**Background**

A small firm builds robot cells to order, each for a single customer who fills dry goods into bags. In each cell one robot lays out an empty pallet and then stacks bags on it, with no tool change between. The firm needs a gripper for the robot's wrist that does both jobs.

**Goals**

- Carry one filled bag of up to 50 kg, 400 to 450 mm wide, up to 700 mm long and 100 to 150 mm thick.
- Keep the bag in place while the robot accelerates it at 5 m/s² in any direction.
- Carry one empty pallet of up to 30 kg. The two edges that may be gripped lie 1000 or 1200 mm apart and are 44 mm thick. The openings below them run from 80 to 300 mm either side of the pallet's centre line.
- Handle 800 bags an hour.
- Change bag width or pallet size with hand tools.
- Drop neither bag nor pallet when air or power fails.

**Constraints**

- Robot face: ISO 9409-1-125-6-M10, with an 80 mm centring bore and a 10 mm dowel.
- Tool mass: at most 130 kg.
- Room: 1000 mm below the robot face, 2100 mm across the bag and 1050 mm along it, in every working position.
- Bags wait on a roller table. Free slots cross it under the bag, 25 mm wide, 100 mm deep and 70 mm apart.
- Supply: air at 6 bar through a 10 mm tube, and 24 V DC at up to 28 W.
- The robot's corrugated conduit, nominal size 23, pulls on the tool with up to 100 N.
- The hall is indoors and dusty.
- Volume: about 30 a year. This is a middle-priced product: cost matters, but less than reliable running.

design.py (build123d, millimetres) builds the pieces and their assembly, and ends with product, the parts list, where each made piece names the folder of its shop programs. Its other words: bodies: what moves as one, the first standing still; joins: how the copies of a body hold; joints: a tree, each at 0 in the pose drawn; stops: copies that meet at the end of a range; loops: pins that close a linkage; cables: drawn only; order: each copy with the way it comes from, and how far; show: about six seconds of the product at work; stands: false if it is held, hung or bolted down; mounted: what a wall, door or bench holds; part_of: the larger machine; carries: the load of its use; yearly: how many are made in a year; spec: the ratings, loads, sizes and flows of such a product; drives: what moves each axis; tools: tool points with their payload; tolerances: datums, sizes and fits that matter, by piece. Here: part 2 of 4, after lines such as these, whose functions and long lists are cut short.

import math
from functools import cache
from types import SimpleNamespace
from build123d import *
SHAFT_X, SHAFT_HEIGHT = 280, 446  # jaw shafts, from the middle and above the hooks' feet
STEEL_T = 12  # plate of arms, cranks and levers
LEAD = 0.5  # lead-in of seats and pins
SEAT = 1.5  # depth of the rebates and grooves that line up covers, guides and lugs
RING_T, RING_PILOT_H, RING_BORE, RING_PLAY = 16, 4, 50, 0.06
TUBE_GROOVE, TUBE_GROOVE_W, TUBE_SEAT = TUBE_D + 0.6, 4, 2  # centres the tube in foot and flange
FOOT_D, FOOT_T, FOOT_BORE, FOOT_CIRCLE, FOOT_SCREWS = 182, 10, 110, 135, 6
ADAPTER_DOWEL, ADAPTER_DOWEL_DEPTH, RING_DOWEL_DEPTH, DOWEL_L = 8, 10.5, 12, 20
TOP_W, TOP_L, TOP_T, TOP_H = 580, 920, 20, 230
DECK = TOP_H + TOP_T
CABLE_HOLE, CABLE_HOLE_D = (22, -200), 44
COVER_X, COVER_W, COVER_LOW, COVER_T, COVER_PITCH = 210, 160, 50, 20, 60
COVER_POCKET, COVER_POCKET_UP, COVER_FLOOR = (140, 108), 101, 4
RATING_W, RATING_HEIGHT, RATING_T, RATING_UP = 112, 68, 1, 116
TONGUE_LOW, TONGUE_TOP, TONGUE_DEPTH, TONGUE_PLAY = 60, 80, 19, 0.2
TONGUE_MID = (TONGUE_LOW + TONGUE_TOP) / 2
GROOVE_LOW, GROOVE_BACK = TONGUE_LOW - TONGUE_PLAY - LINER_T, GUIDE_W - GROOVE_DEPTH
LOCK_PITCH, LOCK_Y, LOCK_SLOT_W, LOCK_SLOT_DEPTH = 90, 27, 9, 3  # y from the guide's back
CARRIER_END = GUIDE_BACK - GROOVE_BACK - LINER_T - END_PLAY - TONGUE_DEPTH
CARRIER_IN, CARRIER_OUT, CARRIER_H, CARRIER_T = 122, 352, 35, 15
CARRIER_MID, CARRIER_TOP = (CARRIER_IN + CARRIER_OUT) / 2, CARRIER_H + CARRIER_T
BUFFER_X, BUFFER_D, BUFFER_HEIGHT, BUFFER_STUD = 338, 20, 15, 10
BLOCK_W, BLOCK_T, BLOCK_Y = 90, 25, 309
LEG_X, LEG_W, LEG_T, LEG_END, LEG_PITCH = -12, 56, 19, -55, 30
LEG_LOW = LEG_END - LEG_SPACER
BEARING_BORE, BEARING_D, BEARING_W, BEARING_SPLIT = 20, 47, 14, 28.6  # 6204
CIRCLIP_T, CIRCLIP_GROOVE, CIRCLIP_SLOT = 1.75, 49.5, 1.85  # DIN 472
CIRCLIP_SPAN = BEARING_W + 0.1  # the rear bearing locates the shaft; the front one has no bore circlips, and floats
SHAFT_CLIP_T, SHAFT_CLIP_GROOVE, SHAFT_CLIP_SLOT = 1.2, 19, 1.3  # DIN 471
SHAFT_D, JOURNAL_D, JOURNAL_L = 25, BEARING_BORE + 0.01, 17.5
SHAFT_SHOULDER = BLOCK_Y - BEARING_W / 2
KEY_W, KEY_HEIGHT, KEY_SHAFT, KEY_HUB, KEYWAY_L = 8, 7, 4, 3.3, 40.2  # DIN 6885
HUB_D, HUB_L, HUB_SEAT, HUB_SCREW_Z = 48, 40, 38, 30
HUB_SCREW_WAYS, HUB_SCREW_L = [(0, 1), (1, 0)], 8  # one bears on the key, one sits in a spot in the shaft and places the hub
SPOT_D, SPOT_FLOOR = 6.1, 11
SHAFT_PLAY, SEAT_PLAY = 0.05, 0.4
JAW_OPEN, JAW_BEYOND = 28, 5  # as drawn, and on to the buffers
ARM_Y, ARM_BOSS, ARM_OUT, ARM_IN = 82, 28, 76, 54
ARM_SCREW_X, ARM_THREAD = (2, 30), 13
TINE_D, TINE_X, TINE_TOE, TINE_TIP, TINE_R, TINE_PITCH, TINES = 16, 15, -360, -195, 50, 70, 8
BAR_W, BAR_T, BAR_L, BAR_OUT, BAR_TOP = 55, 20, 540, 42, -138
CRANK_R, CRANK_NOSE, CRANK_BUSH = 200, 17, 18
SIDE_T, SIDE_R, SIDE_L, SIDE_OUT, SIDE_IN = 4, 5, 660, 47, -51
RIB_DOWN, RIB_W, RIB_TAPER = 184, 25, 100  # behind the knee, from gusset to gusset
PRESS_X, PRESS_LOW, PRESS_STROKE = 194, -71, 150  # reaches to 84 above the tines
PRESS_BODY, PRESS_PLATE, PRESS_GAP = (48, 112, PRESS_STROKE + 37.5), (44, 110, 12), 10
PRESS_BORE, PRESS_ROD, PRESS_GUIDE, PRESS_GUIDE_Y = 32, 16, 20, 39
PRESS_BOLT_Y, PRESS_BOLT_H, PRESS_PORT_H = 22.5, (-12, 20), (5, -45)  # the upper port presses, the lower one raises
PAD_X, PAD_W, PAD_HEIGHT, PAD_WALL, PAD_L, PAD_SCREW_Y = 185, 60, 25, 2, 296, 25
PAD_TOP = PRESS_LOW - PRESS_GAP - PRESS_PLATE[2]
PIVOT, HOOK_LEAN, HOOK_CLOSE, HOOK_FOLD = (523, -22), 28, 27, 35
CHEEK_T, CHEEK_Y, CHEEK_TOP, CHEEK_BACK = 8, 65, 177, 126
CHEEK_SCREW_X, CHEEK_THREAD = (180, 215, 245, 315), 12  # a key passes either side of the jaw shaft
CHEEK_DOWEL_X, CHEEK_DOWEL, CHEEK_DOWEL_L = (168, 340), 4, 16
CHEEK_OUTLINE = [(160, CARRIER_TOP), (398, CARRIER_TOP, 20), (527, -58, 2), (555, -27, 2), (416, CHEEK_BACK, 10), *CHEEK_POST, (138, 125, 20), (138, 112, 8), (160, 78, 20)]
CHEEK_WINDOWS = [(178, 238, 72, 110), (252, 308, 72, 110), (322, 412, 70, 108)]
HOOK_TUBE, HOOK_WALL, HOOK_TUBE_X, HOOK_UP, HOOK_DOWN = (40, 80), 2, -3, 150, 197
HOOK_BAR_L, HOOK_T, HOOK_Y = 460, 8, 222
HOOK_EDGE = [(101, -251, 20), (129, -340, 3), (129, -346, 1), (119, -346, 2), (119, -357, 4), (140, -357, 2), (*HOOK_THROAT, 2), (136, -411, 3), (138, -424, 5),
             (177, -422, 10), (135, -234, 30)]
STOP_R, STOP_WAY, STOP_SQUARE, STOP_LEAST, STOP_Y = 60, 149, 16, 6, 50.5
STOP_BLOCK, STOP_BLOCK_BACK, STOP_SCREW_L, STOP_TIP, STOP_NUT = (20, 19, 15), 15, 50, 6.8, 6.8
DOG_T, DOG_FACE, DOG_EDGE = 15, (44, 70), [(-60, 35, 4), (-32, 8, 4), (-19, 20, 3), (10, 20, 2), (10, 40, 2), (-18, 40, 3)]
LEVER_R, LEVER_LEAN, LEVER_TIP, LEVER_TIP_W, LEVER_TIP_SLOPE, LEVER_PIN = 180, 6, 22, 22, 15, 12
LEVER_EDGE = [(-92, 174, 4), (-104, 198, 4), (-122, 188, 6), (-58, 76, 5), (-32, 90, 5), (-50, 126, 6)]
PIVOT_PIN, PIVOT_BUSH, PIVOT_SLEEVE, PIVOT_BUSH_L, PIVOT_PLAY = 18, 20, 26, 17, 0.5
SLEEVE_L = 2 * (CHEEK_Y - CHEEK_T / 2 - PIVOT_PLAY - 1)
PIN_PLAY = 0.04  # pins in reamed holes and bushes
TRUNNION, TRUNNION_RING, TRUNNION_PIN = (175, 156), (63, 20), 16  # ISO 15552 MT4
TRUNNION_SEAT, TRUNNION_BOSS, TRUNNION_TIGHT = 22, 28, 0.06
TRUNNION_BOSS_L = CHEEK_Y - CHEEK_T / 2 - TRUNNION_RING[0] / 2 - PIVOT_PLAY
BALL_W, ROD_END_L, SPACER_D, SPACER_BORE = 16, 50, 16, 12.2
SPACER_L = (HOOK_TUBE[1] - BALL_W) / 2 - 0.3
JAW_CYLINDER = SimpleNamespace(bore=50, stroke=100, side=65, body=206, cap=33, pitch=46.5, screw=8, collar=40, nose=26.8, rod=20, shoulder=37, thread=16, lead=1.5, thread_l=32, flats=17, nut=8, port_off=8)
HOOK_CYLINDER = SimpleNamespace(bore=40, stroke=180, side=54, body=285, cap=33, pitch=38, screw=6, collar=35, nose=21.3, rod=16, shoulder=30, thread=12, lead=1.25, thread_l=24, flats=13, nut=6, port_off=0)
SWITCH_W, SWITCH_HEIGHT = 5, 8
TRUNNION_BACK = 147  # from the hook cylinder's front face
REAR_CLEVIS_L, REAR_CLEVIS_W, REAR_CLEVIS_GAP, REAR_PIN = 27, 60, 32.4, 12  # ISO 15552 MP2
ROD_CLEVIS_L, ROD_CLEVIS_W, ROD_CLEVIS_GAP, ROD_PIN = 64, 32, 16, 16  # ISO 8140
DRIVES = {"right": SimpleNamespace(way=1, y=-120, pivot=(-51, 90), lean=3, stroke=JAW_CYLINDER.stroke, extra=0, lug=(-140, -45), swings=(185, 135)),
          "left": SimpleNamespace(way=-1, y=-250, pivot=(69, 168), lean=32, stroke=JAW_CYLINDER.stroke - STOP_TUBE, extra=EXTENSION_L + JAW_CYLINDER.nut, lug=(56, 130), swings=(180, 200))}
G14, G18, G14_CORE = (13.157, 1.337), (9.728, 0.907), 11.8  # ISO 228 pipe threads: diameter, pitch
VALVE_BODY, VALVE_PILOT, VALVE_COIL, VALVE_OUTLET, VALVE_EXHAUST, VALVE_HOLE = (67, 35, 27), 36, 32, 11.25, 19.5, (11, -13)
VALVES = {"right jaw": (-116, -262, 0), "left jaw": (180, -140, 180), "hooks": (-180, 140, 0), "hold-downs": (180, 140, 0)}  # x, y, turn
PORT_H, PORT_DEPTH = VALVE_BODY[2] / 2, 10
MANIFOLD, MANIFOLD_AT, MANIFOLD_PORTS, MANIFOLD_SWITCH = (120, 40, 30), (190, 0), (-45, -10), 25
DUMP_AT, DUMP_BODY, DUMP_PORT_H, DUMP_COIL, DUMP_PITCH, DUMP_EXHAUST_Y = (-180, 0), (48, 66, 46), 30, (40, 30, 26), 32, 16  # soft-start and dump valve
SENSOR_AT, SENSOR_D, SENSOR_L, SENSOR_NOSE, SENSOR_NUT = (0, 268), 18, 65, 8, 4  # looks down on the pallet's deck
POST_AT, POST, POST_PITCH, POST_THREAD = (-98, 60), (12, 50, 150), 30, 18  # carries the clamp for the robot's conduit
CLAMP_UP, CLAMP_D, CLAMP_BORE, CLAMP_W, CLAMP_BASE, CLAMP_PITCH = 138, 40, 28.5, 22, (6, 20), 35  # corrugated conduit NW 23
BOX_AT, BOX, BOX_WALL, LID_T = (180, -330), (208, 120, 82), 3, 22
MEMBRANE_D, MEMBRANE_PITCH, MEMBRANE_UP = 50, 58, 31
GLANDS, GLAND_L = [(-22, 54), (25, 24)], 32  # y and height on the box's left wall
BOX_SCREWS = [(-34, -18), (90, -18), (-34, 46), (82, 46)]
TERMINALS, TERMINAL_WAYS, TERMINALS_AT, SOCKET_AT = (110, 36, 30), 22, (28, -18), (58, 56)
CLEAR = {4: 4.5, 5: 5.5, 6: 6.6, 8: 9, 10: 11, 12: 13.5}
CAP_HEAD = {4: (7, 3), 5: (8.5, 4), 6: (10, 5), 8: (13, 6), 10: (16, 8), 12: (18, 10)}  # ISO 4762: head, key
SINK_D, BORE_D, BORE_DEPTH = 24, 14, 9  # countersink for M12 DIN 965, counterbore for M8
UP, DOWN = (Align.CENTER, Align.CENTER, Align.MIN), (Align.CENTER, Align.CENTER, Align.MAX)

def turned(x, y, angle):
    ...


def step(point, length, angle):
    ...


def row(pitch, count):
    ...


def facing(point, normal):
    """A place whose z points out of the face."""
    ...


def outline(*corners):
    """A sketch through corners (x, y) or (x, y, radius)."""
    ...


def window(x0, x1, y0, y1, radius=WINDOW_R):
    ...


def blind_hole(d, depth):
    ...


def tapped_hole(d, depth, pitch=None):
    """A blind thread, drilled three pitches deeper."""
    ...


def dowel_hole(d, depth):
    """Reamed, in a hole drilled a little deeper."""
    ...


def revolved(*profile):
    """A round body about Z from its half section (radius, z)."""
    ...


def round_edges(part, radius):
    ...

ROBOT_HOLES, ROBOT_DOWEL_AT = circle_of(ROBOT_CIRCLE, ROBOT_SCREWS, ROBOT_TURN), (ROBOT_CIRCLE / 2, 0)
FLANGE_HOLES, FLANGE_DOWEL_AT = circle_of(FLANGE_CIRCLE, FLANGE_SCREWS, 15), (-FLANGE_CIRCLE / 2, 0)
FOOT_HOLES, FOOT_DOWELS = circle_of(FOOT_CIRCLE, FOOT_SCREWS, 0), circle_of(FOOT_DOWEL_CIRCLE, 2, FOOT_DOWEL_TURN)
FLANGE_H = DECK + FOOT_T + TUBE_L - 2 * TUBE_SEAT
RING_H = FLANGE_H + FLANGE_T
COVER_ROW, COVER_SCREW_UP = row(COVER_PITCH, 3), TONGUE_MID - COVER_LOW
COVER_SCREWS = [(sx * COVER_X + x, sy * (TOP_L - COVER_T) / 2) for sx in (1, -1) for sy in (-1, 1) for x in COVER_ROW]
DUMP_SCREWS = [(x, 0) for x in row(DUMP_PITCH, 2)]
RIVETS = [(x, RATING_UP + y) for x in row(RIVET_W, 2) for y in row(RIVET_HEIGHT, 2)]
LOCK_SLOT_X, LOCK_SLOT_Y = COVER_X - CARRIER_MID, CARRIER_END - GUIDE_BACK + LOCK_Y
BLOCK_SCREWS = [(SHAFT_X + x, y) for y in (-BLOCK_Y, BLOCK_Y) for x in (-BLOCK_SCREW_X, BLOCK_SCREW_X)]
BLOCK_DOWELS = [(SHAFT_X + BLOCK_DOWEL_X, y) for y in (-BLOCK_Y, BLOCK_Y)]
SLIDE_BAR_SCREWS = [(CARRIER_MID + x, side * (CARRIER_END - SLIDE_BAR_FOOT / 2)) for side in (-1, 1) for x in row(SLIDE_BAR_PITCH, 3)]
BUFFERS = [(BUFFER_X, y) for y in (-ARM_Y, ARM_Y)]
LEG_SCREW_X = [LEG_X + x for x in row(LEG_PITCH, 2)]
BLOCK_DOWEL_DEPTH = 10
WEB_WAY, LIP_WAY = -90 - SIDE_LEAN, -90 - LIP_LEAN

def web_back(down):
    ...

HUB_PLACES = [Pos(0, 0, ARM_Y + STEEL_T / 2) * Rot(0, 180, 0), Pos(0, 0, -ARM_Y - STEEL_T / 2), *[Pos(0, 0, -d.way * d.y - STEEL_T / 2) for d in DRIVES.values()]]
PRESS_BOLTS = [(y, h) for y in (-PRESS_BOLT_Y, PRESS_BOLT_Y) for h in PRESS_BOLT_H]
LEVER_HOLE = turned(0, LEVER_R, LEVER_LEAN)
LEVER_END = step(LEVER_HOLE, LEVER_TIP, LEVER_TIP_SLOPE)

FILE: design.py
@cache
def make_hook_cheek():
    with BuildPart() as cheek:
        with BuildSketch():
            add(outline(*CHEEK_OUTLINE))
            for sizes in CHEEK_WINDOWS:
                window(*sizes)
        extrude(amount=CHEEK_T / 2, both=True)
        with Locations(PIVOT):
            Hole(PIVOT_PIN / 2)
        with Locations(TRUNNION):
            Hole(TRUNNION_SEAT / 2)
        chamfer(round_edges(cheek, PIVOT_PIN / 2) + round_edges(cheek, TRUNNION_SEAT / 2), LEAD)
        with Locations(*[facing((x, CARRIER_TOP, 0), (0, -1, 0)) for x in CHEEK_SCREW_X]):
            tapped_hole(5, CHEEK_THREAD)
        with Locations(*[facing((x, CARRIER_TOP, 0), (0, -1, 0)) for x in CHEEK_DOWEL_X]):
            dowel_hole(CHEEK_DOWEL, CHEEK_DOWEL_L / 2)
    return cheek.part


STOP_FOOT = CHEEK_Y - CHEEK_T / 2 - STOP_Y  # from the stop screw's axis to the cheek


@cache
def make_stop_block():
    with BuildPart() as block:
        with Locations((0, -STOP_FOOT)):
            Box(*STOP_BLOCK, align=(Align.CENTER, Align.MIN, Align.MIN))
        Hole(8 / 2)
    return block.part


@cache
def make_stop_dog():
    """Lies on the arm's side, above the sleeve; its face points at the pivot."""
    face = [(*turned(r, 0, STOP_WAY + STOP_SQUARE - HOOK_LEAN), 2) for r in DOG_FACE]
    with BuildPart() as dog:
        extrude(outline(*face, *DOG_EDGE), amount=DOG_T / 2, both=True)
    return dog.part


@cache
def make_trunnion_bush():
    seat, bore = (TRUNNION_SEAT + TRUNNION_TIGHT) / 2, TRUNNION_PIN / 2
    return revolved((bore, -CHEEK_T), (seat - LEAD, -CHEEK_T), (seat, LEAD - CHEEK_T), (seat, 0), (TRUNNION_BOSS / 2, 0), (TRUNNION_BOSS / 2, TRUNNION_BOSS_L - LEAD),
                    (TRUNNION_BOSS / 2 - LEAD, TRUNNION_BOSS_L), (bore + LEAD, TRUNNION_BOSS_L), (bore, TRUNNION_BOSS_L - LEAD))


@cache
def make_hook_arm():
    with BuildPart() as arm:
        with BuildSketch(Plane.XZ.offset(HOOK_DOWN)):
            with Locations((HOOK_TUBE_X, 0)):
                RectangleRounded(*HOOK_TUBE, 2 * HOOK_WALL)
                RectangleRounded(*(size - 2 * HOOK_WALL for size in HOOK_TUBE), HOOK_WALL, mode=Mode.SUBTRACT)
        extrude(amount=-HOOK_DOWN - HOOK_UP)
        Hole((PIVOT_SLEEVE + SEAT_PLAY) / 2)
    return arm.part


@cache
def make_pivot_sleeve():
    with BuildPart() as sleeve:
        Cylinder(PIVOT_SLEEVE / 2, SLEEVE_L)
        Hole(PIVOT_BUSH / 2)
        chamfer(sleeve.edges().filter_by(GeomType.CIRCLE), LEAD)
    return sleeve.part


@cache
def make_hook_lever():
    tip = [(*step(LEVER_END, side * LEVER_TIP_W / 2, LEVER_TIP_SLOPE + 90), 1) for side in (-1, 1)]
    with BuildPart() as lever:
        extrude(outline(*tip, *LEVER_EDGE), amount=STEEL_T / 2, both=True)
        with Locations(LEVER_HOLE):
            Hole(LEVER_PIN / 2)
        with Locations(facing((*LEVER_END, 0), (*turned(1, 0, LEVER_TIP_SLOPE), 0))):
            blind_hole(8, LEVER_TIP)
    return lever.part


@cache
def make_hook_bar():
    with BuildPart() as bar:
        with Locations((HOOK_TUBE_X, -HOOK_DOWN)):
            Box(HOOK_TUBE[0], HOOK_T, HOOK_BAR_L, align=(Align.CENTER, Align.MAX, Align.CENTER))
    return bar.part


@cache
def make_hook():
    """The lower toe goes under the pallet's deck, the upper one keeps the deck down."""
    root = [turned(HOOK_TUBE_X + x, -HOOK_DOWN - HOOK_T, HOOK_LEAN) for x in (HOOK_TUBE[0] / 2, -HOOK_TUBE[0] / 2)]
    with BuildPart() as hook:
        extrude(outline(*root, *HOOK_EDGE), amount=HOOK_T / 2, both=True)
    return hook.part


PIVOT_PIN_L, PIVOT_PIN_THREAD, LEVER_PIN_L = 2 * CHEEK_Y + CHEEK_T, 20, HOOK_TUBE[1] + 2 * STEEL_T


@cache
def make_pivot_pin():
    with BuildPart() as pin:
        Cylinder((PIVOT_PIN - PIN_PLAY) / 2, PIVOT_PIN_L)
        chamfer(pin.edges().filter_by(GeomType.CIRCLE), LEAD)
        with Locations(*[facing((0, 0, side * PIVOT_PIN_L / 2), (0, 0, side)) for side in (-1, 1)]):
            tapped_hole(12, PIVOT_PIN_THREAD)
    return pin.part


@cache
def make_lever_pin():
    with BuildPart() as pin:
        Cylinder((LEVER_PIN - PIN_PLAY) / 2, LEVER_PIN_L)
        chamfer(pin.edges().filter_by(GeomType.CIRCLE), LEAD)
    return pin.part


@cache
def make_rod_end_spacer():
    with BuildPart() as spacer:
        Cylinder(SPACER_D / 2, SPACER_L, align=UP)
        Hole(SPACER_BORE / 2)
    return spacer.part


# ---------------------------------------------------------------- bought parts

def hexagon(flats, z0, z1):
    with BuildPart() as part:
        with BuildSketch(Plane.XY.offset(z0)):
            RegularPolygon(flats / 2, 6, major_radius=False)
        extrude(amount=z1 - z0)
    return part.part


def shank(d, length):
    return [(0, -length), (d / 2 - 0.6, -length), (d / 2, 0.6 - length)]


@cache
def make_cap_screw(d, length):
    head, key = CAP_HEAD[d]
    with BuildPart() as screw:
        add(revolved(*shank(d, length), (d / 2, 0), (head / 2, 0), (head / 2, 0.9 * d), (head / 2 - 0.09 * d, d), (0, d)))
        add(hexagon(key, 0.45 * d, d), mode=Mode.SUBTRACT)
    return screw.part


@cache
def make_countersunk_screw():
    with BuildPart() as screw:
        add(revolved(*shank(12, 35), (6, -6), (11, -1), (11, 0), (0, 0)))
        for sizes in ((11, 2.2), (2.2, 11)):  # cross recess
            Box(*sizes, 4, align=DOWN, mode=Mode.SUBTRACT)
    return screw.part


@cache
def make_set_screw(d, length):
    with BuildPart() as screw:
        add(revolved(*shank(d, length), (d / 2, 0), (0, 0)))
        add(hexagon(d / 2, -0.52 * d, 0), mode=Mode.SUBTRACT)
    return screw.part


@cache
def make_thin_nut(d, flats, height):
    with BuildPart() as nut:
        corner = flats / math.sqrt(3)
        add(revolved((d / 2, 0), (flats / 2, 0), (corner, 0.18 * height), (corner, 0.82 * height), (flats / 2, height), (d / 2, height)))
        add(hexagon(flats, 0, height), mode=Mode.INTERSECT)
    return nut.part


@cache
def make_washer(bore, outside, thickness):
    return revolved((bore / 2, 0), (outside / 2, 0), (outside / 2, thickness), (bore / 2, thickness))


@cache
def make_dowel(d, length=DOWEL_L):
    with BuildPart() as dowel:
        Cylinder(d / 2, length, align=UP)
        chamfer(dowel.edges().filter_by(GeomType.CIRCLE), d / 10)
    return dowel.part


@cache
def make_rivet():
    back = -RATING_T - COVER_FLOOR
    return revolved((1.2, back - 4), (2.2, back - 4), (2.9, back - 1), (2.9, back), (2, back), (2, 0), (4.2, 0), (4.2, 0.6), (2.7, 1.4), (1.2, 1.7))


@cache
def make_key():
    with BuildPart() as key:
        with BuildSketch():
            SlotOverall(HUB_L, KEY_W)
        extrude(amount=KEY_HEIGHT)
        chamfer([edge for face in key.faces().filter_by(Plane.XY) for edge in face.edges()], 0.3)
    return key.part


def race(r):
    """The row of balls, as a ridge of the outer ring that runs in the inner one"""
    return [(r, BEARING_W / 2 - 3), (r - 1.5, BEARING_W / 2), (r, BEARING_W / 2 + 3)]


@cache
def make_bearing_inner():
    bore, rim = BEARING_BORE / 2, BEARING_SPLIT / 2
    return revolved((bore, 0), (rim, 0), *race(rim), (rim, BEARING_W), (bore, BEARING_W))


@cache
def make_bearing_outer():
    bore, rim = BEARING_SPLIT / 2 + 0.1, BEARING_D / 2
    return revolved((bore, 0.3), (rim - 3, 0.3), (rim - 3, 0), (rim, 0), (rim, BEARING_W), (rim - 3, BEARING_W), (rim - 3, BEARING_W - 0.3), (bore, BEARING_W - 0.3), *race(bore)[::-1])


@cache
def make_circlip():
    outer, gap, ear = CIRCLIP_GROOVE / 2, 7.3, 6.4
    with BuildPart() as ring:
        with BuildSketch():
            Circle(outer)
            with Locations((0, -0.9)):
                Circle(outer - 3.5, mode=Mode.SUBTRACT)
            with Locations((0, ear / 2 - outer)):
                Rectangle(gap + 11, ear)
            Circle(outer, mode=Mode.INTERSECT)
            Rectangle(gap, 2 * outer, align=(Align.CENTER, Align.MAX), mode=Mode.SUBTRACT)
            with Locations(*[(x, 4.6 - outer) for x in row(gap + 5, 2)]):
                Circle(1.25, mode=Mode.SUBTRACT)
        extrude(amount=CIRCLIP_T)
    return ring.part


@cache
def make_shaft_circlip():
    inner, gap, ear = SHAFT_CLIP_GROOVE / 2, 3.6, 4
    with BuildPart() as ring:
        with BuildSketch():
            with Locations((0, 0.5)):
                Circle(inner + 2.1)
            Rectangle(gap + 2 * ear, 2 * inner, align=(Align.CENTER, Align.MAX))
            Circle(inner + ear, mode=Mode.INTERSECT)
            Circle(inner, mode=Mode.SUBTRACT)
            Rectangle(gap, 2 * inner, align=(Align.CENTER, Align.MAX), mode=Mode.SUBTRACT)
            with Locations(*[(x, -inner - 1.4) for x in row(gap + ear, 2)]):
                Circle(1, mode=Mode.SUBTRACT)
        extrude(amount=SHAFT_CLIP_T)
    return ring.part


@cache
def make_bush(bore, length):
    """Flanged composite bush with a wall of 1."""
    r = bore / 2
    return revolved((r, 1 - length), (r + 0.8, 1 - length), (r + 1, 1.6 - length), (r + 1, 0), (r + 4, 0), (r + 4, 1), (r, 1, 0.9))


@cache
def make_buffer():
    return revolved(*shank(6, BUFFER_STUD), (3, 0), (BUFFER_D / 2, 0), (BUFFER_D / 2, BUFFER_HEIGHT, 2), (0, BUFFER_HEIGHT))


E_CLIPS = {ROD_PIN: (12, 23, 1.3), REAR_PIN: (9, 18.5, 1.1)}  # DIN 6799: groove, outside, thickness


@cache
def make_clevis_pin(d, grip):
    groove, _, thickness = E_CLIPS[d]
    r, z0, z1 = (d - PIN_PLAY) / 2, -grip - 0.2, -grip - 0.25 - thickness
    return revolved((0, z1 - 3), (r - 1, z1 - 3), (r, z1 - 2), (r, z1), (groove / 2, z1), (groove / 2, z0), (r, z0), (r, 0), (d / 2 + 2, 0), (d / 2 + 2, 3), (d / 2 + 1, 4), (0, 4))


@cache
def make_e_clip(d):
    groove, outside, thickness = E_CLIPS[d]
    with BuildPart() as clip:
        add(make_washer(groove, outside, thickness))
        Box(outside, 0.85 * groove, thickness, align=(Align.MIN, Align.CENTER, Align.MIN), mode=Mode.SUBTRACT)
    return clip.part


def cylinder_ports(c):
    """Front port, then rear port."""
    return [(c.port_off, c.side / 2, -c.cap / 2), (-c.port_off, c.side / 2, c.cap / 2 - c.body)]


def cylinder_screws(c):
    return [(x, y) for x in row(c.pitch, 2) for y in row(c.pitch, 2)]


def cylinder_body(c):
    """The front face lies on z = 0, the rod points to +z, the ports to +y."""
    with BuildPart() as body:
        with Locations((0, 0, -c.cap / 2), (0, 0, c.cap / 2 - c.body)):
            Box(c.side, c.side, c.cap)
        fillet(body.edges().filter_by(Axis.Z), c.side * 0.1)
        with BuildSketch(Plane.XY.offset(-c.cap)):
            RectangleRounded(c.side - 3, c.side - 3, c.side * 0.12)
            with PolarLocations(c.side / 2 - 1.5, 4):
                Rectangle(6, SWITCH_W, mode=Mode.SUBTRACT)  # switch slots
        extrude(amount=2 * c.cap - c.body)
        Cylinder(c.collar / 2, c.nose, align=UP)
        with Locations((0, 0, -c.body)):
            Cylinder(c.collar / 2, 4, align=DOWN)
        with Locations((0, 0, -c.cap)):
            blind_hole(c.bore, c.body - 2 * c.cap)
        with Locations((0, 0, c.nose)):
            blind_hole(c.rod + 0.2, c.nose + c.cap)
        with Locations(*[facing((x, y, z), (0, 0, way)) for z, way in ((0, 1), (-c.body, -1)) for x, y in cylinder_screws(c)]):
            blind_hole(c.screw, 16)
        for (x, y, z), way in zip(cylinder_ports(c), (-1, 1)):
            with Locations(facing((x, y, z), (0, 1, 0))):
                blind_hole(G14[0], PORT_DEPTH)
            with Locations(facing((x + way * c.side * 0.3, y, z), (0, 1, 0))):
                blind_hole(7, 2)  # cushion screw
    return body.part


def cylinder_rod(c, stroke):
    """Drawn fully in."""
    back, tip = c.cap - c.body + 0.1, c.shoulder + c.thread_l
    piston = back + c.body - 2 * c.cap - stroke - 0.2
    with BuildPart() as rod:
        add(revolved((0, back), (c.bore / 2 - 0.1, back), (c.bore / 2 - 0.1, piston), (c.rod / 2, piston), (c.rod / 2, c.shoulder), (c.thread / 2, c.shoulder),
                     (c.thread / 2, tip - 1), (c.thread / 2 - 1, tip), (0, tip)))
        with Locations(*[(x, 0, c.shoulder) for x in (-c.flats, c.flats)]):
            Box(c.flats, c.rod, 7, align=DOWN, mode=Mode.SUBTRACT)
    return rod.part


@cache
def make_jaw_cylinder():
    return cylinder_body(JAW_CYLINDER)


@cache
def make_jaw_cylinder_rod(side):
    return cylinder_rod(JAW_CYLINDER, DRIVES[side].stroke)


@cache
def make_hook_cylinder():
    across, length = TRUNNION_RING
    with BuildPart() as body:
        add(cylinder_body(HOOK_CYLINDER))
        with BuildSketch(Plane.XY.offset(-TRUNNION_BACK)):
            RectangleRounded(across, across, 6)
            Circle(HOOK_CYLINDER.bore / 2, mode=Mode.SUBTRACT)
        extrude(amount=length / 2, both=True)
        with Locations(*[facing((0, side * across / 2, -TRUNNION_BACK), (0, side, 0)) for side in (-1, 1)]):
            Cylinder((TRUNNION_PIN - 2 * PIN_PLAY) / 2, TRUNNION_PIN, align=UP)
    return body.part


@cache
def make_hook_cylinder_rod():
    return cylinder_rod(HOOK_CYLINDER, HOOK_CYLINDER.stroke)


@cache
def make_cylinder_switch():
    with BuildPart() as switch:
        Box(22, SWITCH_W, SWITCH_HEIGHT, align=UP)
        chamfer(switch.faces().sort_by(Axis.Z)[-1].edges(), 0.5)
    return switch.part


CLEVIS_SEAT = 6.5  # under the screw heads


@cache
def make_rear_clevis():
    """The pin's axis is y, the face for the cylinder lies at z = REAR_CLEVIS_L."""
    c, base = JAW_CYLINDER, 11
    with BuildPart() as clevis:
        with BuildSketch(Plane.XY.offset(REAR_CLEVIS_L)):
            RectangleRounded(c.side, c.side, c.side * 0.1)
        extrude(amount=-base)
        with BuildSketch(Plane.XZ):
            Circle(REAR_PIN)
            Rectangle(2 * REAR_PIN, REAR_CLEVIS_L - base, align=(Align.CENTER, Align.MIN))
            Circle(REAR_PIN / 2, mode=Mode.SUBTRACT)
        extrude(amount=REAR_CLEVIS_W / 2, both=True)
        Box(c.side, REAR_CLEVIS_GAP, 2 * (REAR_CLEVIS_L - base), mode=Mode.SUBTRACT)
        with Locations((0, 0, REAR_CLEVIS_L)):
            blind_hole(c.collar + 0.2, 4.5)
        with Locations(*[facing((x, y, REAR_CLEVIS_L - base), (0, 0, -1)) for x, y in cylinder_screws(c)]):
            blind_hole(CLEAR[8], base)
            blind_hole(BORE_D, base - CLEVIS_SEAT)
    return clevis.part


@cache
def make_rod_clevis():
    """The pin's axis is y, the thread lies toward -z."""
    half, slot = ROD_CLEVIS_W / 2, ROD_CLEVIS_L / 2
    with BuildPart() as clevis:
        extrude(Plane.XZ * outline((-half, -slot - 8), (half, -slot - 8), (half, 19, 12), (-half, 19, 12)), amount=half, both=True)
        with Locations((0, 0, -ROD_CLEVIS_L)):
            Cylinder(13, slot, align=UP)
            Cylinder(JAW_CYLINDER.thread / 2, slot, align=UP, mode=Mode.SUBTRACT)
        Box(ROD_CLEVIS_W, ROD_CLEVIS_GAP, 2 * slot, mode=Mode.SUBTRACT)
        Cylinder(ROD_PIN / 2, ROD_CLEVIS_W, rotation=(90, 0, 0), mode=Mode.SUBTRACT)
    return clevis.part


BALL_D = 22.2


@cache
def make_rod_end():
    """The ball's bore runs along y, the shank points to -z."""
    with BuildPart() as body:
        Cylinder(15, 12, rotation=(90, 0, 0))
        fillet(body.edges().filter_by(GeomType.CIRCLE), 1.8)
        with Locations((0, 0, -ROD_END_L)):
            Cylinder(8.75, ROD_END_L - 13, align=UP)
        add(hexagon(19, -ROD_END_L, 6.5 - ROD_END_L))
        with Locations(facing((0, 0, -ROD_END_L), (0, 0, -1))):
            blind_hole(HOOK_CYLINDER.thread, 22)
        Sphere(BALL_D / 2 + 0.03, mode=Mode.SUBTRACT)
    return body.part


@cache
def make_rod_end_ball():
    with BuildPart() as ball:
        Sphere(BALL_D / 2)
        Box(BALL_D, BALL_D, BALL_W, mode=Mode.INTERSECT)
        Hole(LEVER_PIN / 2)
    return ball.part


PRESS_FACE = -PRESS_BODY[0] / 2  # the face with the ports, toward the bag
PRESS_COVER = 15
PRESS_SPOT = (16, 2)  # spot face of the side port
PRESS_PILOT = (-13, PRESS_SPOT[1] - PRESS_BODY[1] / 2, 13)  # side port of the raising chamber, which lifts the check valve
PRESS_SWITCH = (-13.5, PRESS_COVER + PRESS_STROKE + 9)  # y, and along the body: at the raised piston's magnet


@cache
def make_hold_down_cylinder():
    """Its front face lies on z = 0; the plate goes down."""
    thick, length, height = PRESS_BODY
    with BuildPart() as body:
        with BuildSketch():
            RectangleRounded(thick, length, 2)
            with GridLocations(20, length, 2, 2):
                Rectangle(3, 3, mode=Mode.SUBTRACT)
            with Locations((PRESS_FACE, PRESS_SWITCH[0])):
                Rectangle(6, SWITCH_W, mode=Mode.SUBTRACT)
            with GridLocations(0, 2 * PRESS_GUIDE_Y, 1, 2):
                Circle(PRESS_GUIDE / 2 + 0.05, mode=Mode.SUBTRACT)
        extrude(amount=height)
        with Locations((0, 0, PRESS_COVER)):
            Cylinder(PRESS_BORE / 2, height - PRESS_COVER - 5, align=UP, mode=Mode.SUBTRACT)
            blind_hole(PRESS_ROD + 0.2, PRESS_COVER)
        with Locations(*[facing((PRESS_FACE, y, h - PRESS_LOW), (-1, 0, 0)) for y, h in PRESS_BOLTS]):
            blind_hole(CLEAR[6], thick)
        with Locations(*[facing((PRESS_FACE, 0, h - PRESS_LOW), (-1, 0, 0)) for h in PRESS_PORT_H]):
            blind_hole(G18[0], 7)
        with Locations(facing(PRESS_PILOT, (0, -1, 0))):
            Cylinder(PRESS_SPOT[0] / 2, PRESS_SPOT[1], align=UP, mode=Mode.SUBTRACT)
            blind_hole(G18[0], 7)
    return body.part


@cache
def make_hold_down_slide():
    piston, top = PRESS_COVER + PRESS_STROKE + 0.1, PRESS_BODY[2] - 5.1
    with BuildPart() as slide:
        with Locations((0, 0, -PRESS_GAP)):
            Box(*PRESS_PLATE, align=DOWN)
            with GridLocations(0, 2 * PAD_SCREW_Y, 1, 2):
                blind_hole(8, PRESS_PLATE[2])
            with GridLocations(0, 2 * PRESS_GUIDE_Y, 1, 2):
                Cylinder(PRESS_GUIDE / 2, PRESS_GAP + PRESS_BODY[2], align=UP)
        add(revolved((0, -PRESS_GAP), (PRESS_ROD / 2, -PRESS_GAP), (PRESS_ROD / 2, piston), (PRESS_BORE / 2 - 0.1, piston), (PRESS_BORE / 2 - 0.1, top), (0, top)))
    return slide.part


VALVE_PORTS = [(-VALVE_OUTLET, 1, G14), (VALVE_OUTLET, 1, G14), (0, -1, G14), (-VALVE_EXHAUST, -1, G18), (VALVE_EXHAUST, -1, G18)]  # x, side, thread
PLUG_X, PLUG_Y = VALVE_BODY[0] / 2 + VALVE_PILOT + VALVE_COIL / 2, 46


@cache
def make_valve():
    with BuildPart() as body:
        Box(*VALVE_BODY, align=UP)
        fillet(body.edges().filter_by(Axis.X), 1)
        with Locations(*[(side * VALVE_HOLE[0], VALVE_HOLE[1]) for side in (-1, 1)]):
            Hole(CLEAR[4] / 2)
        for x, side, (d, _) in VALVE_PORTS:
            with Locations(facing((x, side * VALVE_BODY[1] / 2, PORT_H), (0, side, 0))):
                blind_hole(d, 10)
    return body.part


@cache
def make_valve_solenoid():
    """Pilot, coil and plug of one end, about the spool's axis."""
    length, tall, thick = VALVE_BODY
    with BuildPart() as solenoid:
        with Locations((length / 2 + VALVE_PILOT / 2, 0)):
            Box(VALVE_PILOT, tall - 1, thick - 0.6)
        with Locations((PLUG_X, 0)):
            Box(VALVE_COIL, tall - 4, thick - 3)
        fillet(solenoid.edges().filter_by(Axis.X), 1.5)
        with Locations((PLUG_X, 0)):
            Box(VALVE_COIL - 4, PLUG_Y - 8, thick - 7, align=(Align.CENTER, Align.MIN, Align.CENTER))
        with Locations(facing((PLUG_X, 0, 0), (0, 1, 0))):
            Cylinder(6, PLUG_Y, align=UP)
        with Locations(facing((PLUG_X + VALVE_COIL / 2, 0, 0), (1, 0, 0))):
            Cylinder(8, 5, align=UP)
    return solenoid.part


DUMP_PLUG = ((-DUMP_BODY[0] - DUMP_COIL[0]) / 2, -PLUG_Y, DUMP_PORT_H)
DUMP_PORTS = [((0, -DUMP_BODY[1] / 2, DUMP_PORT_H), (0, -1, 0)), ((0, DUMP_BODY[1] / 2, DUMP_PORT_H), (0, 1, 0)),
              ((DUMP_BODY[0] / 2, DUMP_EXHAUST_Y, DUMP_PORT_H), (1, 0, 0))]  # inlet, outlet, exhaust


@cache
def make_dump_valve():
    """With its coil and plug, as it is sold."""
    x, y, z = DUMP_PLUG
    with BuildPart() as body:
        Box(*DUMP_BODY, align=UP)
        fillet(body.edges().filter_by(Axis.Z), 3)
        with Locations(*DUMP_SCREWS):
            Hole(CLEAR[5] / 2)
        with Locations(*[facing(*place) for place in DUMP_PORTS]):
            blind_hole(G14[0], PORT_DEPTH)
        with Locations((0, 0, DUMP_BODY[2])):
            Cylinder(4, 5, align=UP)  # filling needle
        with Locations((x, 0, z)):
            Box(*DUMP_COIL)
            Box(VALVE_COIL - 4, PLUG_Y - 8, DUMP_COIL[2] - 6, align=(Align.CENTER, Align.MAX, Align.CENTER))
        with Locations(facing((x, y, z), (0, -1, 0))):
            Cylinder(6, PLUG_Y, align=DOWN)
    return body.part


# Push-in fittings by their tube: across flats, body, height of an elbow's axis, its reach, height of a straight one
PUSH_IN = {4: (10, 9, 17, 20, 16), 8: (16, 15, 15.5, 23.5, 21), 10: (17, 18, 17, 27, 24)}
STUD_L, SOCKET_DEPTH, BRANCH_L, BRANCH_PITCH, ORIFICE = 7, 8, 36, 13, 7


def stud(thread, flats):
    with BuildPart() as part:
        add(revolved(*shank(thread[0], STUD_L), (thread[0] / 2, 0), (0, 0)))
        add(hexagon(flats, 0, 5.5))
    return part.part


def passage(length, d=ORIFICE):
    with Locations((0, 0, -STUD_L)):
        Cylinder(d / 2, STUD_L + length, align=UP, mode=Mode.SUBTRACT)


def tube_socket(tube, length):
    """The collar and mouth of a push-in socket that runs from z = 0 to length."""
    r = PUSH_IN[tube][1] / 2
    return revolved((0, 0), (r, 0), (r, length - 3.6), (r - 0.6, length - 3), (tube / 2 + 1, length - 3), (tube / 2 + 1, length - 2), (tube / 2 + 2, length - 2), (tube / 2 + 2, length),
                    (tube / 2 + 0.1, length), (tube / 2 + 0.1, length - SOCKET_DEPTH), (0, length - SOCKET_DEPTH))


@cache
def make_elbow(tube, knob=0):
    """The tube goes in from +x; a flow control has its needle under the knob."""
    flats, body, axis, reach, _ = PUSH_IN[tube]
    with BuildPart() as elbow:
        add(stud(G14, flats))
        with Locations((0, 0, 5.5)):
            Cylinder(body / 2 + 0.5, axis + body / 2 - 5, align=UP)
        fillet(elbow.edges().group_by(Axis.Z)[-1], 3)
        add(Plane((0, 0, axis), z_dir=(1, 0, 0)) * tube_socket(tube, reach))
        passage(axis + ORIFICE / 2 + 0.5)
        with Locations(facing((0, 0, axis), (1, 0, 0))):
            Cylinder(ORIFICE / 2 - 0.25, reach, align=UP, mode=Mode.SUBTRACT)
        if knob:
            with Locations((0, 0, axis + body / 2)):
                Cylinder(4.5, knob, align=UP)
    return elbow.part


# A check valve of jaw or hook has two 4 mm sockets: one is its own pilot, the other feeds the pilot of the valve at the cylinder's other end
PILOT_PITCH, PILOT_SPREAD = 10, 36


def jaw_pilots(drive, end):
    """They point up; the second stands nearer to the rod."""
    return [Rot(0, 0, 90 * drive.way - drive.swings[end]) * facing((0, -drive.way * y, PUSH_IN[10][2]), (1, 0, 0)) for y in (0, PILOT_PITCH)]


HOOK_PILOTS = [facing((0, y, PUSH_IN[8][2]), (1, 0, 0)) for y in row(PILOT_SPREAD, 2)]  # they pass either side of the trunnion


@cache
def make_jaw_check_valve(side, end):
    with BuildPart() as valve:
        add(make_elbow(10, 6))
        for socket, start in zip(jaw_pilots(DRIVES[side], end), (ORIFICE, 0)):
            add(socket * Pos(0, 0, start) * tube_socket(4, PUSH_IN[4][3] - start))
    return valve.part


@cache
def make_hook_check_valve():
    with BuildPart() as valve:
        add(make_elbow(8, 6))
        for socket, side in zip(HOOK_PILOTS, (-1, 1)):
            with Locations(facing((0, side * ORIFICE, PUSH_IN[8][2]), (0, side, 0))):
                Cylinder(5.5, PILOT_SPREAD / 2 - 2, align=UP)
            add(socket * tube_socket(4, PUSH_IN[4][3]))
    return valve.part


SWIVEL_RISE = 30
SWIVEL = facing((18, 0, PUSH_IN[8][2]), (0, *turned(0, 1, SWIVEL_RISE)))


@cache
def make_swivel_flow_control():
    """Its socket turns on an arm, so that the tube leaves inward and up."""
    _, body, axis, reach, _ = PUSH_IN[8]
    with BuildPart() as control:
        add(stud(G18, 13))
        with Locations((0, 0, 5.5)):
            Cylinder(body / 2 + 0.5, axis + body / 2 - 5, align=UP)
            Cylinder(4.5, axis + body / 2, align=UP)
        with Locations(facing((0, 0, axis), (1, 0, 0))):
            Cylinder(body / 2 - 1.5, SWIVEL.position.X, align=UP)
        add(SWIVEL * Pos(0, 0, -body / 2) * tube_socket(8, reach + body / 2))
    return control.part


HOLD_DOWN_PILOT = facing((0, 0, PUSH_IN[8][2]), (-1, 0, 0))


@cache
def make_hold_down_check_valve():
    """Its pilot's socket points away from the swivel."""
    with BuildPart() as valve:
        add(make_swivel_flow_control())
        add(HOLD_DOWN_PILOT * tube_socket(4, PUSH_IN[4][3]))
    return valve.part


@cache
def make_pilot_fitting():
    with BuildPart() as fitting:
        add(stud(G18, 13))
        add(Pos(0, 0, 5.5) * tube_socket(4, PUSH_IN[4][4] - 5.5))
        passage(PUSH_IN[4][4], 3)
    return fitting.part


@cache
def make_straight_fitting():
    with BuildPart() as fitting:
        add(stud(G14, PUSH_IN[10][0]))
        add(Pos(0, 0, 5.5) * tube_socket(10, PUSH_IN[10][4] - 5.5))
        passage(PUSH_IN[10][4])
    return fitting.part


@cache
def make_branch_fitting():
    with BuildPart() as fitting:
        add(stud(G14, PUSH_IN[8][0]))
        with Locations((0, 0, 5.5)):
            Cylinder(7, 8, align=UP)
        for y in row(BRANCH_PITCH, 2):
            add(Pos(0, y, 12) * tube_socket(8, BRANCH_L - 12))
        passage(22)
        with Locations(*[(0, y, 16) for y in row(BRANCH_PITCH, 2)]):
            Cylinder(ORIFICE / 2, BRANCH_L, align=UP, mode=Mode.SUBTRACT)
    return fitting.part


@cache
def make_silencer(thread, flats):
    with BuildPart() as silencer:
        add(stud(thread, flats))
        Cylinder(flats / 2 - 1, 6.5, align=UP)
    return silencer.part


PRESSURE_SWITCH_L = 48


@cache
def make_regulator():
    with BuildPart() as regulator:
        add(make_elbow(10))
        with Locations((0, 0, PUSH_IN[10][2] + ORIFICE)):
            Cylinder(10.5, 14, align=UP)  # spring housing
            Cylinder(9, 28, align=UP)  # locking knob
    return regulator.part


@cache
def make_pressure_switch():
    with BuildPart() as switch:
        add(stud(G14, 22))
        add(revolved((0, 5.5), (10.5, 5.5), (10.5, 36, 2), (5, 36), (5, PRESSURE_SWITCH_L), (0, PRESSURE_SWITCH_L)))
    return switch.part


@cache
def make_pallet_sensor():
    """Its lens lies on z = 0 and looks down."""
    r = SENSOR_D / 2
    return revolved((0, 0.5), (r - 2, 0.5), (r - 2, 0), (r - 0.6, 0), (r, 0.6), (r, SENSOR_L - 20), (r - 1, SENSOR_L - 20), (r - 1, SENSOR_L - 8, 2), (3.5, SENSOR_L - 8), (3.5, SENSOR_L), (0, SENSOR_L))


@cache
def make_conduit_clamp():
    """Its base lies on z = 0; the conduit runs along y."""
    thick, width = CLAMP_BASE
    with BuildPart() as clamp:
        Box(width, POST[1], thick, align=UP)
        with Locations(facing((0, 0, CLAMP_D / 2 + 1), (0, 1, 0))):
            Cylinder(CLAMP_D / 2, CLAMP_W)
            Cylinder(CLAMP_BORE / 2, CLAMP_W, mode=Mode.SUBTRACT)
        fillet(round_edges(clamp, CLAMP_BORE / 2), 2)
        with GridLocations(0, CLAMP_PITCH, 1, 2):
            Hole(CLEAR[5] / 2)
    return clamp.part


LID_SCREWS = [(x, y) for x in row(BOX[0] - 16, 2) for y in row(BOX[1] - 16, 2)]
MEMBRANES = ([((x, -BOX[1] / 2), (0, -1)) for x in row(MEMBRANE_PITCH, 3)] + [((x, BOX[1] / 2), (0, 1)) for x in row(MEMBRANE_PITCH, 3)[:2]]
             + [((BOX[0] / 2, y), (1, 0)) for y in row(MEMBRANE_PITCH - 6, 2)])
MEMBRANE_PLACES = [facing((*at, MEMBRANE_UP), (*way, 0)) for at, way in MEMBRANES]
GLAND_PLACES = [facing((-BOX[0] / 2, y, z), (-1, 0, 0)) for y, z in GLANDS]
SOCKET_PLACE = facing((SOCKET_AT[0], BOX[1] / 2, SOCKET_AT[1]), (0, 1, 0))
MEMBRANE_HOLE, ENTRY_THREAD = 32, 25


@cache
def make_junction_box():
    length, width, height = BOX
    with BuildPart() as box:
        with BuildSketch():
            RectangleRounded(length, width, 6)
        extrude(amount=height)
        with BuildSketch(Plane.XY.offset(BOX_WALL)):
            RectangleRounded(length - 2 * BOX_WALL, width - 2 * BOX_WALL, 3)
            with Locations(*LID_SCREWS):
                Rectangle(12, 12, mode=Mode.SUBTRACT)  # corner posts
        extrude(amount=height, mode=Mode.SUBTRACT)
        with Locations(*[(x, y, height) for x, y in LID_SCREWS]):
            blind_hole(4, 12)
        with Locations(*BOX_SCREWS):
            Cylinder(CLEAR[5] / 2, BOX_WALL, align=UP, mode=Mode.SUBTRACT)
        with Locations(*MEMBRANE_PLACES):
            blind_hole(MEMBRANE_HOLE, BOX_WALL)
        with Locations(*GLAND_PLACES, SOCKET_PLACE):
            blind_hole(ENTRY_THREAD + 0.2, BOX_WALL)
    return box.part


@cache
def make_box_lid():
    length, width, _ = BOX
    with BuildPart() as lid:
        with BuildSketch():
            RectangleRounded(length + 8, width + 8, 8)
        extrude(amount=6)
        with BuildSketch():
            RectangleRounded(length + 1, width + 1, 6)
        extrude(amount=LID_T)
        fillet(lid.edges().group_by(Axis.Z)[-1], 2)
        with BuildSketch():
            RectangleRounded(length - 2 * BOX_WALL, width - 2 * BOX_WALL, 3)
            with Locations(*LID_SCREWS):
                Rectangle(12, 12, mode=Mode.SUBTRACT)
        extrude(amount=LID_T - BOX_WALL, mode=Mode.SUBTRACT)
        with Locations(*LID_SCREWS):
            Hole(CLEAR[4] / 2)
    return lid.part


@cache
def make_membrane():
    """A stepped entry, cut to the cable's size when it is used."""
    r, neck = MEMBRANE_D / 2, MEMBRANE_HOLE / 2
    steps = [corner for k, radius in enumerate((r - 8, r - 13, r - 18)) for corner in ((radius, 3 + 2 * k), (radius, 5 + 2 * k))]
    return revolved((0, -BOX_WALL - 1.5), (neck + 1, -BOX_WALL - 1.5), (neck + 1, -BOX_WALL), (neck, -BOX_WALL), (neck, 0), (r, 0), (r, 3, 2), *steps, (0, 9))


GLAND_BORE = 17.8


@cache
def make_gland():  # its rubber insert, with one hole for each wire, is left out
    with BuildPart() as gland:
        add(revolved((0, -10), (ENTRY_THREAD / 2, -10), (ENTRY_THREAD / 2, 10), (14.5, 10), (14.5, GLAND_L, 4), (0, GLAND_L)))
        add(hexagon(30, 0, 7))
        add(hexagon(30, 10, GLAND_L - 6))
        Hole(GLAND_BORE / 2)
    return gland.part


SOCKET_IN = 14


@cache
def make_socket():
    with BuildPart() as socket:
        add(revolved((0, -SOCKET_IN), (9, -SOCKET_IN), (9, -10), (ENTRY_THREAD / 2, -10), (ENTRY_THREAD / 2, 0), (11.5, 0), (11.5, 24), (10, 24), (10, 10), (0, 10)))
        add(hexagon(30, 0, 5))
        with Locations((0, 9.5, 10)):
            Box(2.5, 2, 14, align=UP)  # key
    return socket.part


@cache
def make_entry_nut():
    with BuildPart() as nut:
        add(hexagon(32, 0, 6))
        Hole(ENTRY_THREAD / 2)
    return nut.part


@cache
def make_grommet():
    neck, rim = CABLE_HOLE_D / 2, CABLE_HOLE_D / 2 + 3
    return revolved((neck - 3, -2, 1), (rim, -2, 1), (rim, 0), (neck, 0), (neck, TOP_T), (rim, TOP_T), (rim, TOP_T + 2, 1), (neck - 3, TOP_T + 2, 1))


RAIL_T = 1


@cache
def make_terminal_block():
    length, width, height = TERMINALS
    with BuildPart() as block:
        Box(length + 30, 25, RAIL_T, align=UP)
        with Locations(*[(x - TERMINALS_AT[0], 0) for x, _ in BOX_SCREWS[:2]]):
            Hole(CLEAR[5] / 2)
        with Locations((0, 0, RAIL_T)):
            Box(*TERMINALS, align=UP)
        with Locations(*[(x, 0, RAIL_T + height) for x in row(length / TERMINAL_WAYS, TERMINAL_WAYS - 1)]):
            Box(0.6, width, 2, mode=Mode.SUBTRACT)
    return block.part


# ---------------------------------------------------------------- where each copy stands; the right side comes first

HOME = Pos(0, 0, SHAFT_HEIGHT)
SIDES = {"right": HOME, "left": HOME * Rot(0, 0, 180)}
FLIP = Rot(0, 180, 0)


def upright(x, y, h, turn=0):
    """A plate that stands across the gripper: its y points up, its z to the front."""
    return Pos(x, y, h) * Rot(90, 0, 0) * Rot(0, 0, turn)


def home(*places):
    return [HOME * place for place in places]


def both(*places):
    return [side * place for side in SIDES.values() for place in places]


def each(frames, *places):
    return [frame * place for frame in frames for place in places]


def above(points, h):
    return [Pos(x, y, h) for x, y in points]


def below(points, h):
    return [Pos(x, y, h) * FLIP for x, y in points]


def faces(half):
    """Both faces of a plate, looking out."""
    return [Pos(0, 0, half), FLIP * Pos(0, 0, half)]


def linkage(pivot, pin):
    """Length and slope of a cylinder between two points (x, height)."""
    return math.dist(pivot, pin), math.degrees(math.atan2(pin[1] - pivot[1], pin[0] - pivot[0]))


def crank_pin(drive, closed=0):
    x, h = turned(0, CRANK_R, -drive.lean - closed)
    return drive.way * (SHAFT_X + x), h


def lever_pin(closed=0):
    return tuple(a + b for a, b in zip(PIVOT, turned(*LEVER_HOLE, -closed)))


def jaw_stroke(drive, closed=0):
    c = JAW_CYLINDER
    return linkage(drive.pivot, crank_pin(drive, closed))[0] - (REAR_CLEVIS_L + c.body + c.shoulder + c.nut + drive.extra + ROD_CLEVIS_L)


def hook_stroke(closed=0):
    c = HOOK_CYLINDER
    return linkage(TRUNNION, lever_pin(closed))[0] - (TRUNNION_BACK + c.shoulder + c.nut + ROD_END_L)


def rod_frame(x, y, h, slope, ports):
    """z along the rod, y toward the ports."""
    along = Vector(math.cos(math.radians(slope)), 0, math.sin(math.radians(slope)))
    return Plane((x, y, h), x_dir=Vector(ports).cross(along), z_dir=along).location

JAW = upright(SHAFT_X, 0, 0, JAW_OPEN)
UNIT = upright(SHAFT_X, 0, 0)
HOOK = upright(PIVOT[0], 0, PIVOT[1])
HOOK_ARM = HOOK * Rot(0, 0, HOOK_LEAN)
STOP = HOOK * Plane((*turned(STOP_R, 0, STOP_WAY), -STOP_Y), x_dir=(*turned(1, 0, STOP_WAY), 0), z_dir=(*turned(1, 0, STOP_WAY - 90), 0)).location  # z out of the screw's socket
PAD = upright(PAD_X, 0, PAD_TOP - PAD_HEIGHT / 2)
PRESS = Pos(PRESS_X, 0, PRESS_LOW)
CORNERS = [HOME * Pos(sx * COVER_X, sy * TOP_L / 2) * Rot(0, 0, 90 + 90 * sy) for sx in (1, -1) for sy in (-1, 1)]  # y points inward
COVERS = each(CORNERS, upright(0, 0, COVER_LOW))
BLOCKS = both(*[UNIT * Pos(0, 0, z) for z in (BLOCK_Y, -BLOCK_Y)])
ARM_HUBS = both(*each([JAW], *HUB_PLACES[:2]))
CRANK_HUBS = [unit * JAW * hub for unit, hub in zip(SIDES.values(), HUB_PLACES[2:])]
CRANKS = [SIDES[side] * upright(SHAFT_X, d.way * d.y, 0, -d.lean) for side, d in DRIVES.items()]
HUB_KEY = Plane((0, SHAFT_D / 2 - KEY_SHAFT, HUB_L / 2), x_dir=(0, 0, 1), z_dir=(0, 1, 0)).location
HUB_SCREWS = [facing((0, 0, HUB_SCREW_Z), (x, y, 0)) * Pos(0, 0, seat + HUB_SCREW_L)
              for (x, y), seat in zip(HUB_SCREW_WAYS, (SHAFT_D / 2 - KEY_SHAFT + KEY_HEIGHT, SPOT_FLOOR))]
LUGS = [HOME * upright(d.pivot[0], d.y, d.pivot[1]) for d in DRIVES.values()]
JAW_PIVOTS = [HOME * rod_frame(d.pivot[0], d.y, d.pivot[1], linkage(d.pivot, crank_pin(d))[1], (0, -1, 0)) for d in DRIVES.values()]
JAW_BODIES = each(JAW_PIVOTS, Pos(0, 0, REAR_CLEVIS_L + JAW_CYLINDER.body))
JAW_RODS = [body * Pos(0, 0, jaw_stroke(d)) for body, d in zip(JAW_BODIES, DRIVES.values())]
JAW_NUTS = each(JAW_RODS, Pos(0, 0, JAW_CYLINDER.shoulder))
ROD_CLEVISES = [nut * Pos(0, 0, JAW_CYLINDER.nut + d.extra + ROD_CLEVIS_L) for nut, d in zip(JAW_NUTS, DRIVES.values())]
HOOK_BODIES = [SIDES[side] * rod_frame(TRUNNION[0], 0, TRUNNION[1], linkage(TRUNNION, lever_pin())[1], (0, d.way, 0)) * Pos(0, 0, TRUNNION_BACK) for side, d in DRIVES.items()]  # ports to the rear
HOOK_RODS = each(HOOK_BODIES, Pos(0, 0, hook_stroke()))
VALVE_AT = dict(zip(VALVES, home(*[Pos(x, y, DECK) * Rot(0, 0, turn) for x, y, turn in VALVES.values()])))
BOX_PLACE, MANIFOLD_PLACE, DUMP_PLACE, POST_PLACE = home(*above((BOX_AT, MANIFOLD_AT, DUMP_AT, POST_AT), DECK))
CLAMP = POST_PLACE * Pos(-POST[0] / 2, 0, CLAMP_UP) * Rot(0, -90, 0)
INLET_Y = 98  # the tube from dump valve to manifold passes behind the adapter
ALONG_Y = Rot(-90, 0, 0)  # turns z to +y


def port(point, normal, toward):
    """A fitting on a face; an elbow's tube leaves toward that way."""
    return Plane(point, x_dir=toward, z_dir=normal).location


def valve_port(valve, k, toward=(1, 0, 0)):
    x, side, _ = VALVE_PORTS[k]
    return VALVE_AT[valve] * port((x, side * VALVE_BODY[1] / 2, PORT_H), (0, side, 0), toward)


def manifold_port(k, side):
    return MANIFOLD_PLACE * port((MANIFOLD_PORTS[k], side * MANIFOLD[1] / 2, PORT_H), (0, side, 0), (1, 0, 0))


def jaw_elbow(side, end):
    """Swung from the rod's way toward the cylinder's x."""
    z, x = turned(1, 0, DRIVES[side].swings[end])
    return JAW_BODIES[list(SIDES).index(side)] * port(cylinder_ports(JAW_CYLINDER)[end], (0, 1, 0), (x, 0, z))


def switches(c, stroke, normal):
    """At the piston's magnet, with the rod so far out, and in."""
    return [port((normal[0] * (c.side / 2 - 4.5), normal[1] * (c.side / 2 - 4.5), c.cap + 20 - c.body + out), normal, (0, 0, 1)) for out in (stroke, 0)]


AT = {
    "Top plate": home(Pos(0, 0, TOP_H)),
    "Adapter foot": home(Pos(0, 0, DECK)),
    "Adapter tube": home(Pos(0, 0, DECK + FOOT_T - TUBE_SEAT)),
    "Adapter flange": home(Pos(0, 0, FLANGE_H)),
    "Interface ring": home(Pos(0, 0, RING_H)),
    "Robot screw": home(*below(ROBOT_HOLES, RING_H - RING_PILOT_H)),
    "Robot dowel": home(Pos(*ROBOT_DOWEL_AT, RING_H + RING_T - RING_DOWEL_DEPTH)),
    "Flange screw": home(*below(FLANGE_HOLES, FLANGE_H)),
    "Foot screw": home(*below(FOOT_HOLES, TOP_H)),
    "Adapter dowel": home(Pos(*FLANGE_DOWEL_AT, FLANGE_H), *above(FOOT_DOWELS, DECK - DOWEL_L / 2)),
    "Rated cover": COVERS[:1],
    "End cover": COVERS[1:],
    "Rating plate": COVERS[:1],
    "Rivet": each(COVERS[:1], *above(RIVETS, RATING_T)),
    "Cover screw": home(*above(COVER_SCREWS, DECK - BORE_DEPTH)),
    "Guide": each(CORNERS, Pos(0, COVER_T - SEAT)),
    "Guide liner": each(CORNERS, Pos(0, COVER_T - SEAT + GROOVE_BACK, GROOVE_LOW)),
    "Guide screw": each(CORNERS, *[upright(x, 0, TONGUE_MID) for x in COVER_ROW]),
    "Lock screw": each(CORNERS, *below([(x, COVER_T - SEAT + LOCK_Y) for x in row(LOCK_PITCH, 2)], TONGUE_LOW + LOCK_SLOT_DEPTH - 35)),

    "Carrier": both(Pos(0, 0, CARRIER_H)),
    "Front slide bar": both(Pos(CARRIER_MID, -CARRIER_END)),
    "Rear slide bar": both(Pos(CARRIER_MID, CARRIER_END)),
    "Lock strip": both(*above([(COVER_X, side * (CARRIER_END - LOCK_SLOT_Y)) for side in (-1, 1)], TONGUE_LOW + LOCK_SLOT_DEPTH)),
    "Slide bar screw": both(*above(SLIDE_BAR_SCREWS, TONGUE_TOP - BORE_DEPTH)),
    "Buffer": both(*below(BUFFERS, CARRIER_H)),
    "Bearing block": BLOCKS,
    "Block screw": both(*above(BLOCK_SCREWS, CARRIER_TOP)),
    "Block dowel": both(*above(BLOCK_DOWELS, CARRIER_H - BLOCK_DOWEL_DEPTH)),
    "Bearing": each(BLOCKS, Pos(0, 0, -BEARING_W / 2)),
    "Circlip": each(BLOCKS[1:3], *faces(CIRCLIP_SPAN / 2)),
    "Leg spacer": both(*above([(SHAFT_X + LEG_X, y) for y in (-BLOCK_Y, BLOCK_Y)], LEG_LOW)),
    "Side plate": both(UNIT),
    "Side rib": both(UNIT * Pos(*web_back(RIB_DOWN)) * Rot(0, 0, WEB_WAY + 90) * Rot(90, 0, 0)),
    "Gusset": both(*[UNIT * Pos(0, 0, z) for z in row(SIDE_L - SIDE_T, 2)]),
    "Side plate screw": both(*below([(SHAFT_X + x, y) for x in LEG_SCREW_X for y in (-BLOCK_Y, BLOCK_Y)], LEG_LOW - SIDE_T)),

    "Jaw shaft": both(JAW),
    "Shaft circlip": both(*each([JAW], *faces(SHAFT_SHOULDER + BEARING_W))),
    "Arm hub": ARM_HUBS,
    "Crank hub": CRANK_HUBS,
    "Arm key": each(ARM_HUBS, HUB_KEY),
    "Crank key": each(CRANK_HUBS, HUB_KEY),
    "Arm set screw": each(ARM_HUBS, *HUB_SCREWS),
    "Crank set screw": each(CRANK_HUBS, *HUB_SCREWS),
    "Swing arm": both(*[JAW * Pos(0, 0, z) for z in (ARM_Y, -ARM_Y)]),
    "Right crank": CRANKS[:1],
    "Left crank": CRANKS[1:],
    "Crank bush": each(CRANKS, Pos(0, CRANK_R, STEEL_T / 2)),
    "Tine bar": both(JAW),
    "Tine bar screw": both(*[JAW * facing((x, BAR_TOP - BAR_T, z), (0, -1, 0)) for x in ARM_SCREW_X for z in (-ARM_Y, ARM_Y)]),
    "Jaw tine": both(*[JAW * Pos(0, 0, z) for z in row(TINE_PITCH, TINES)]),
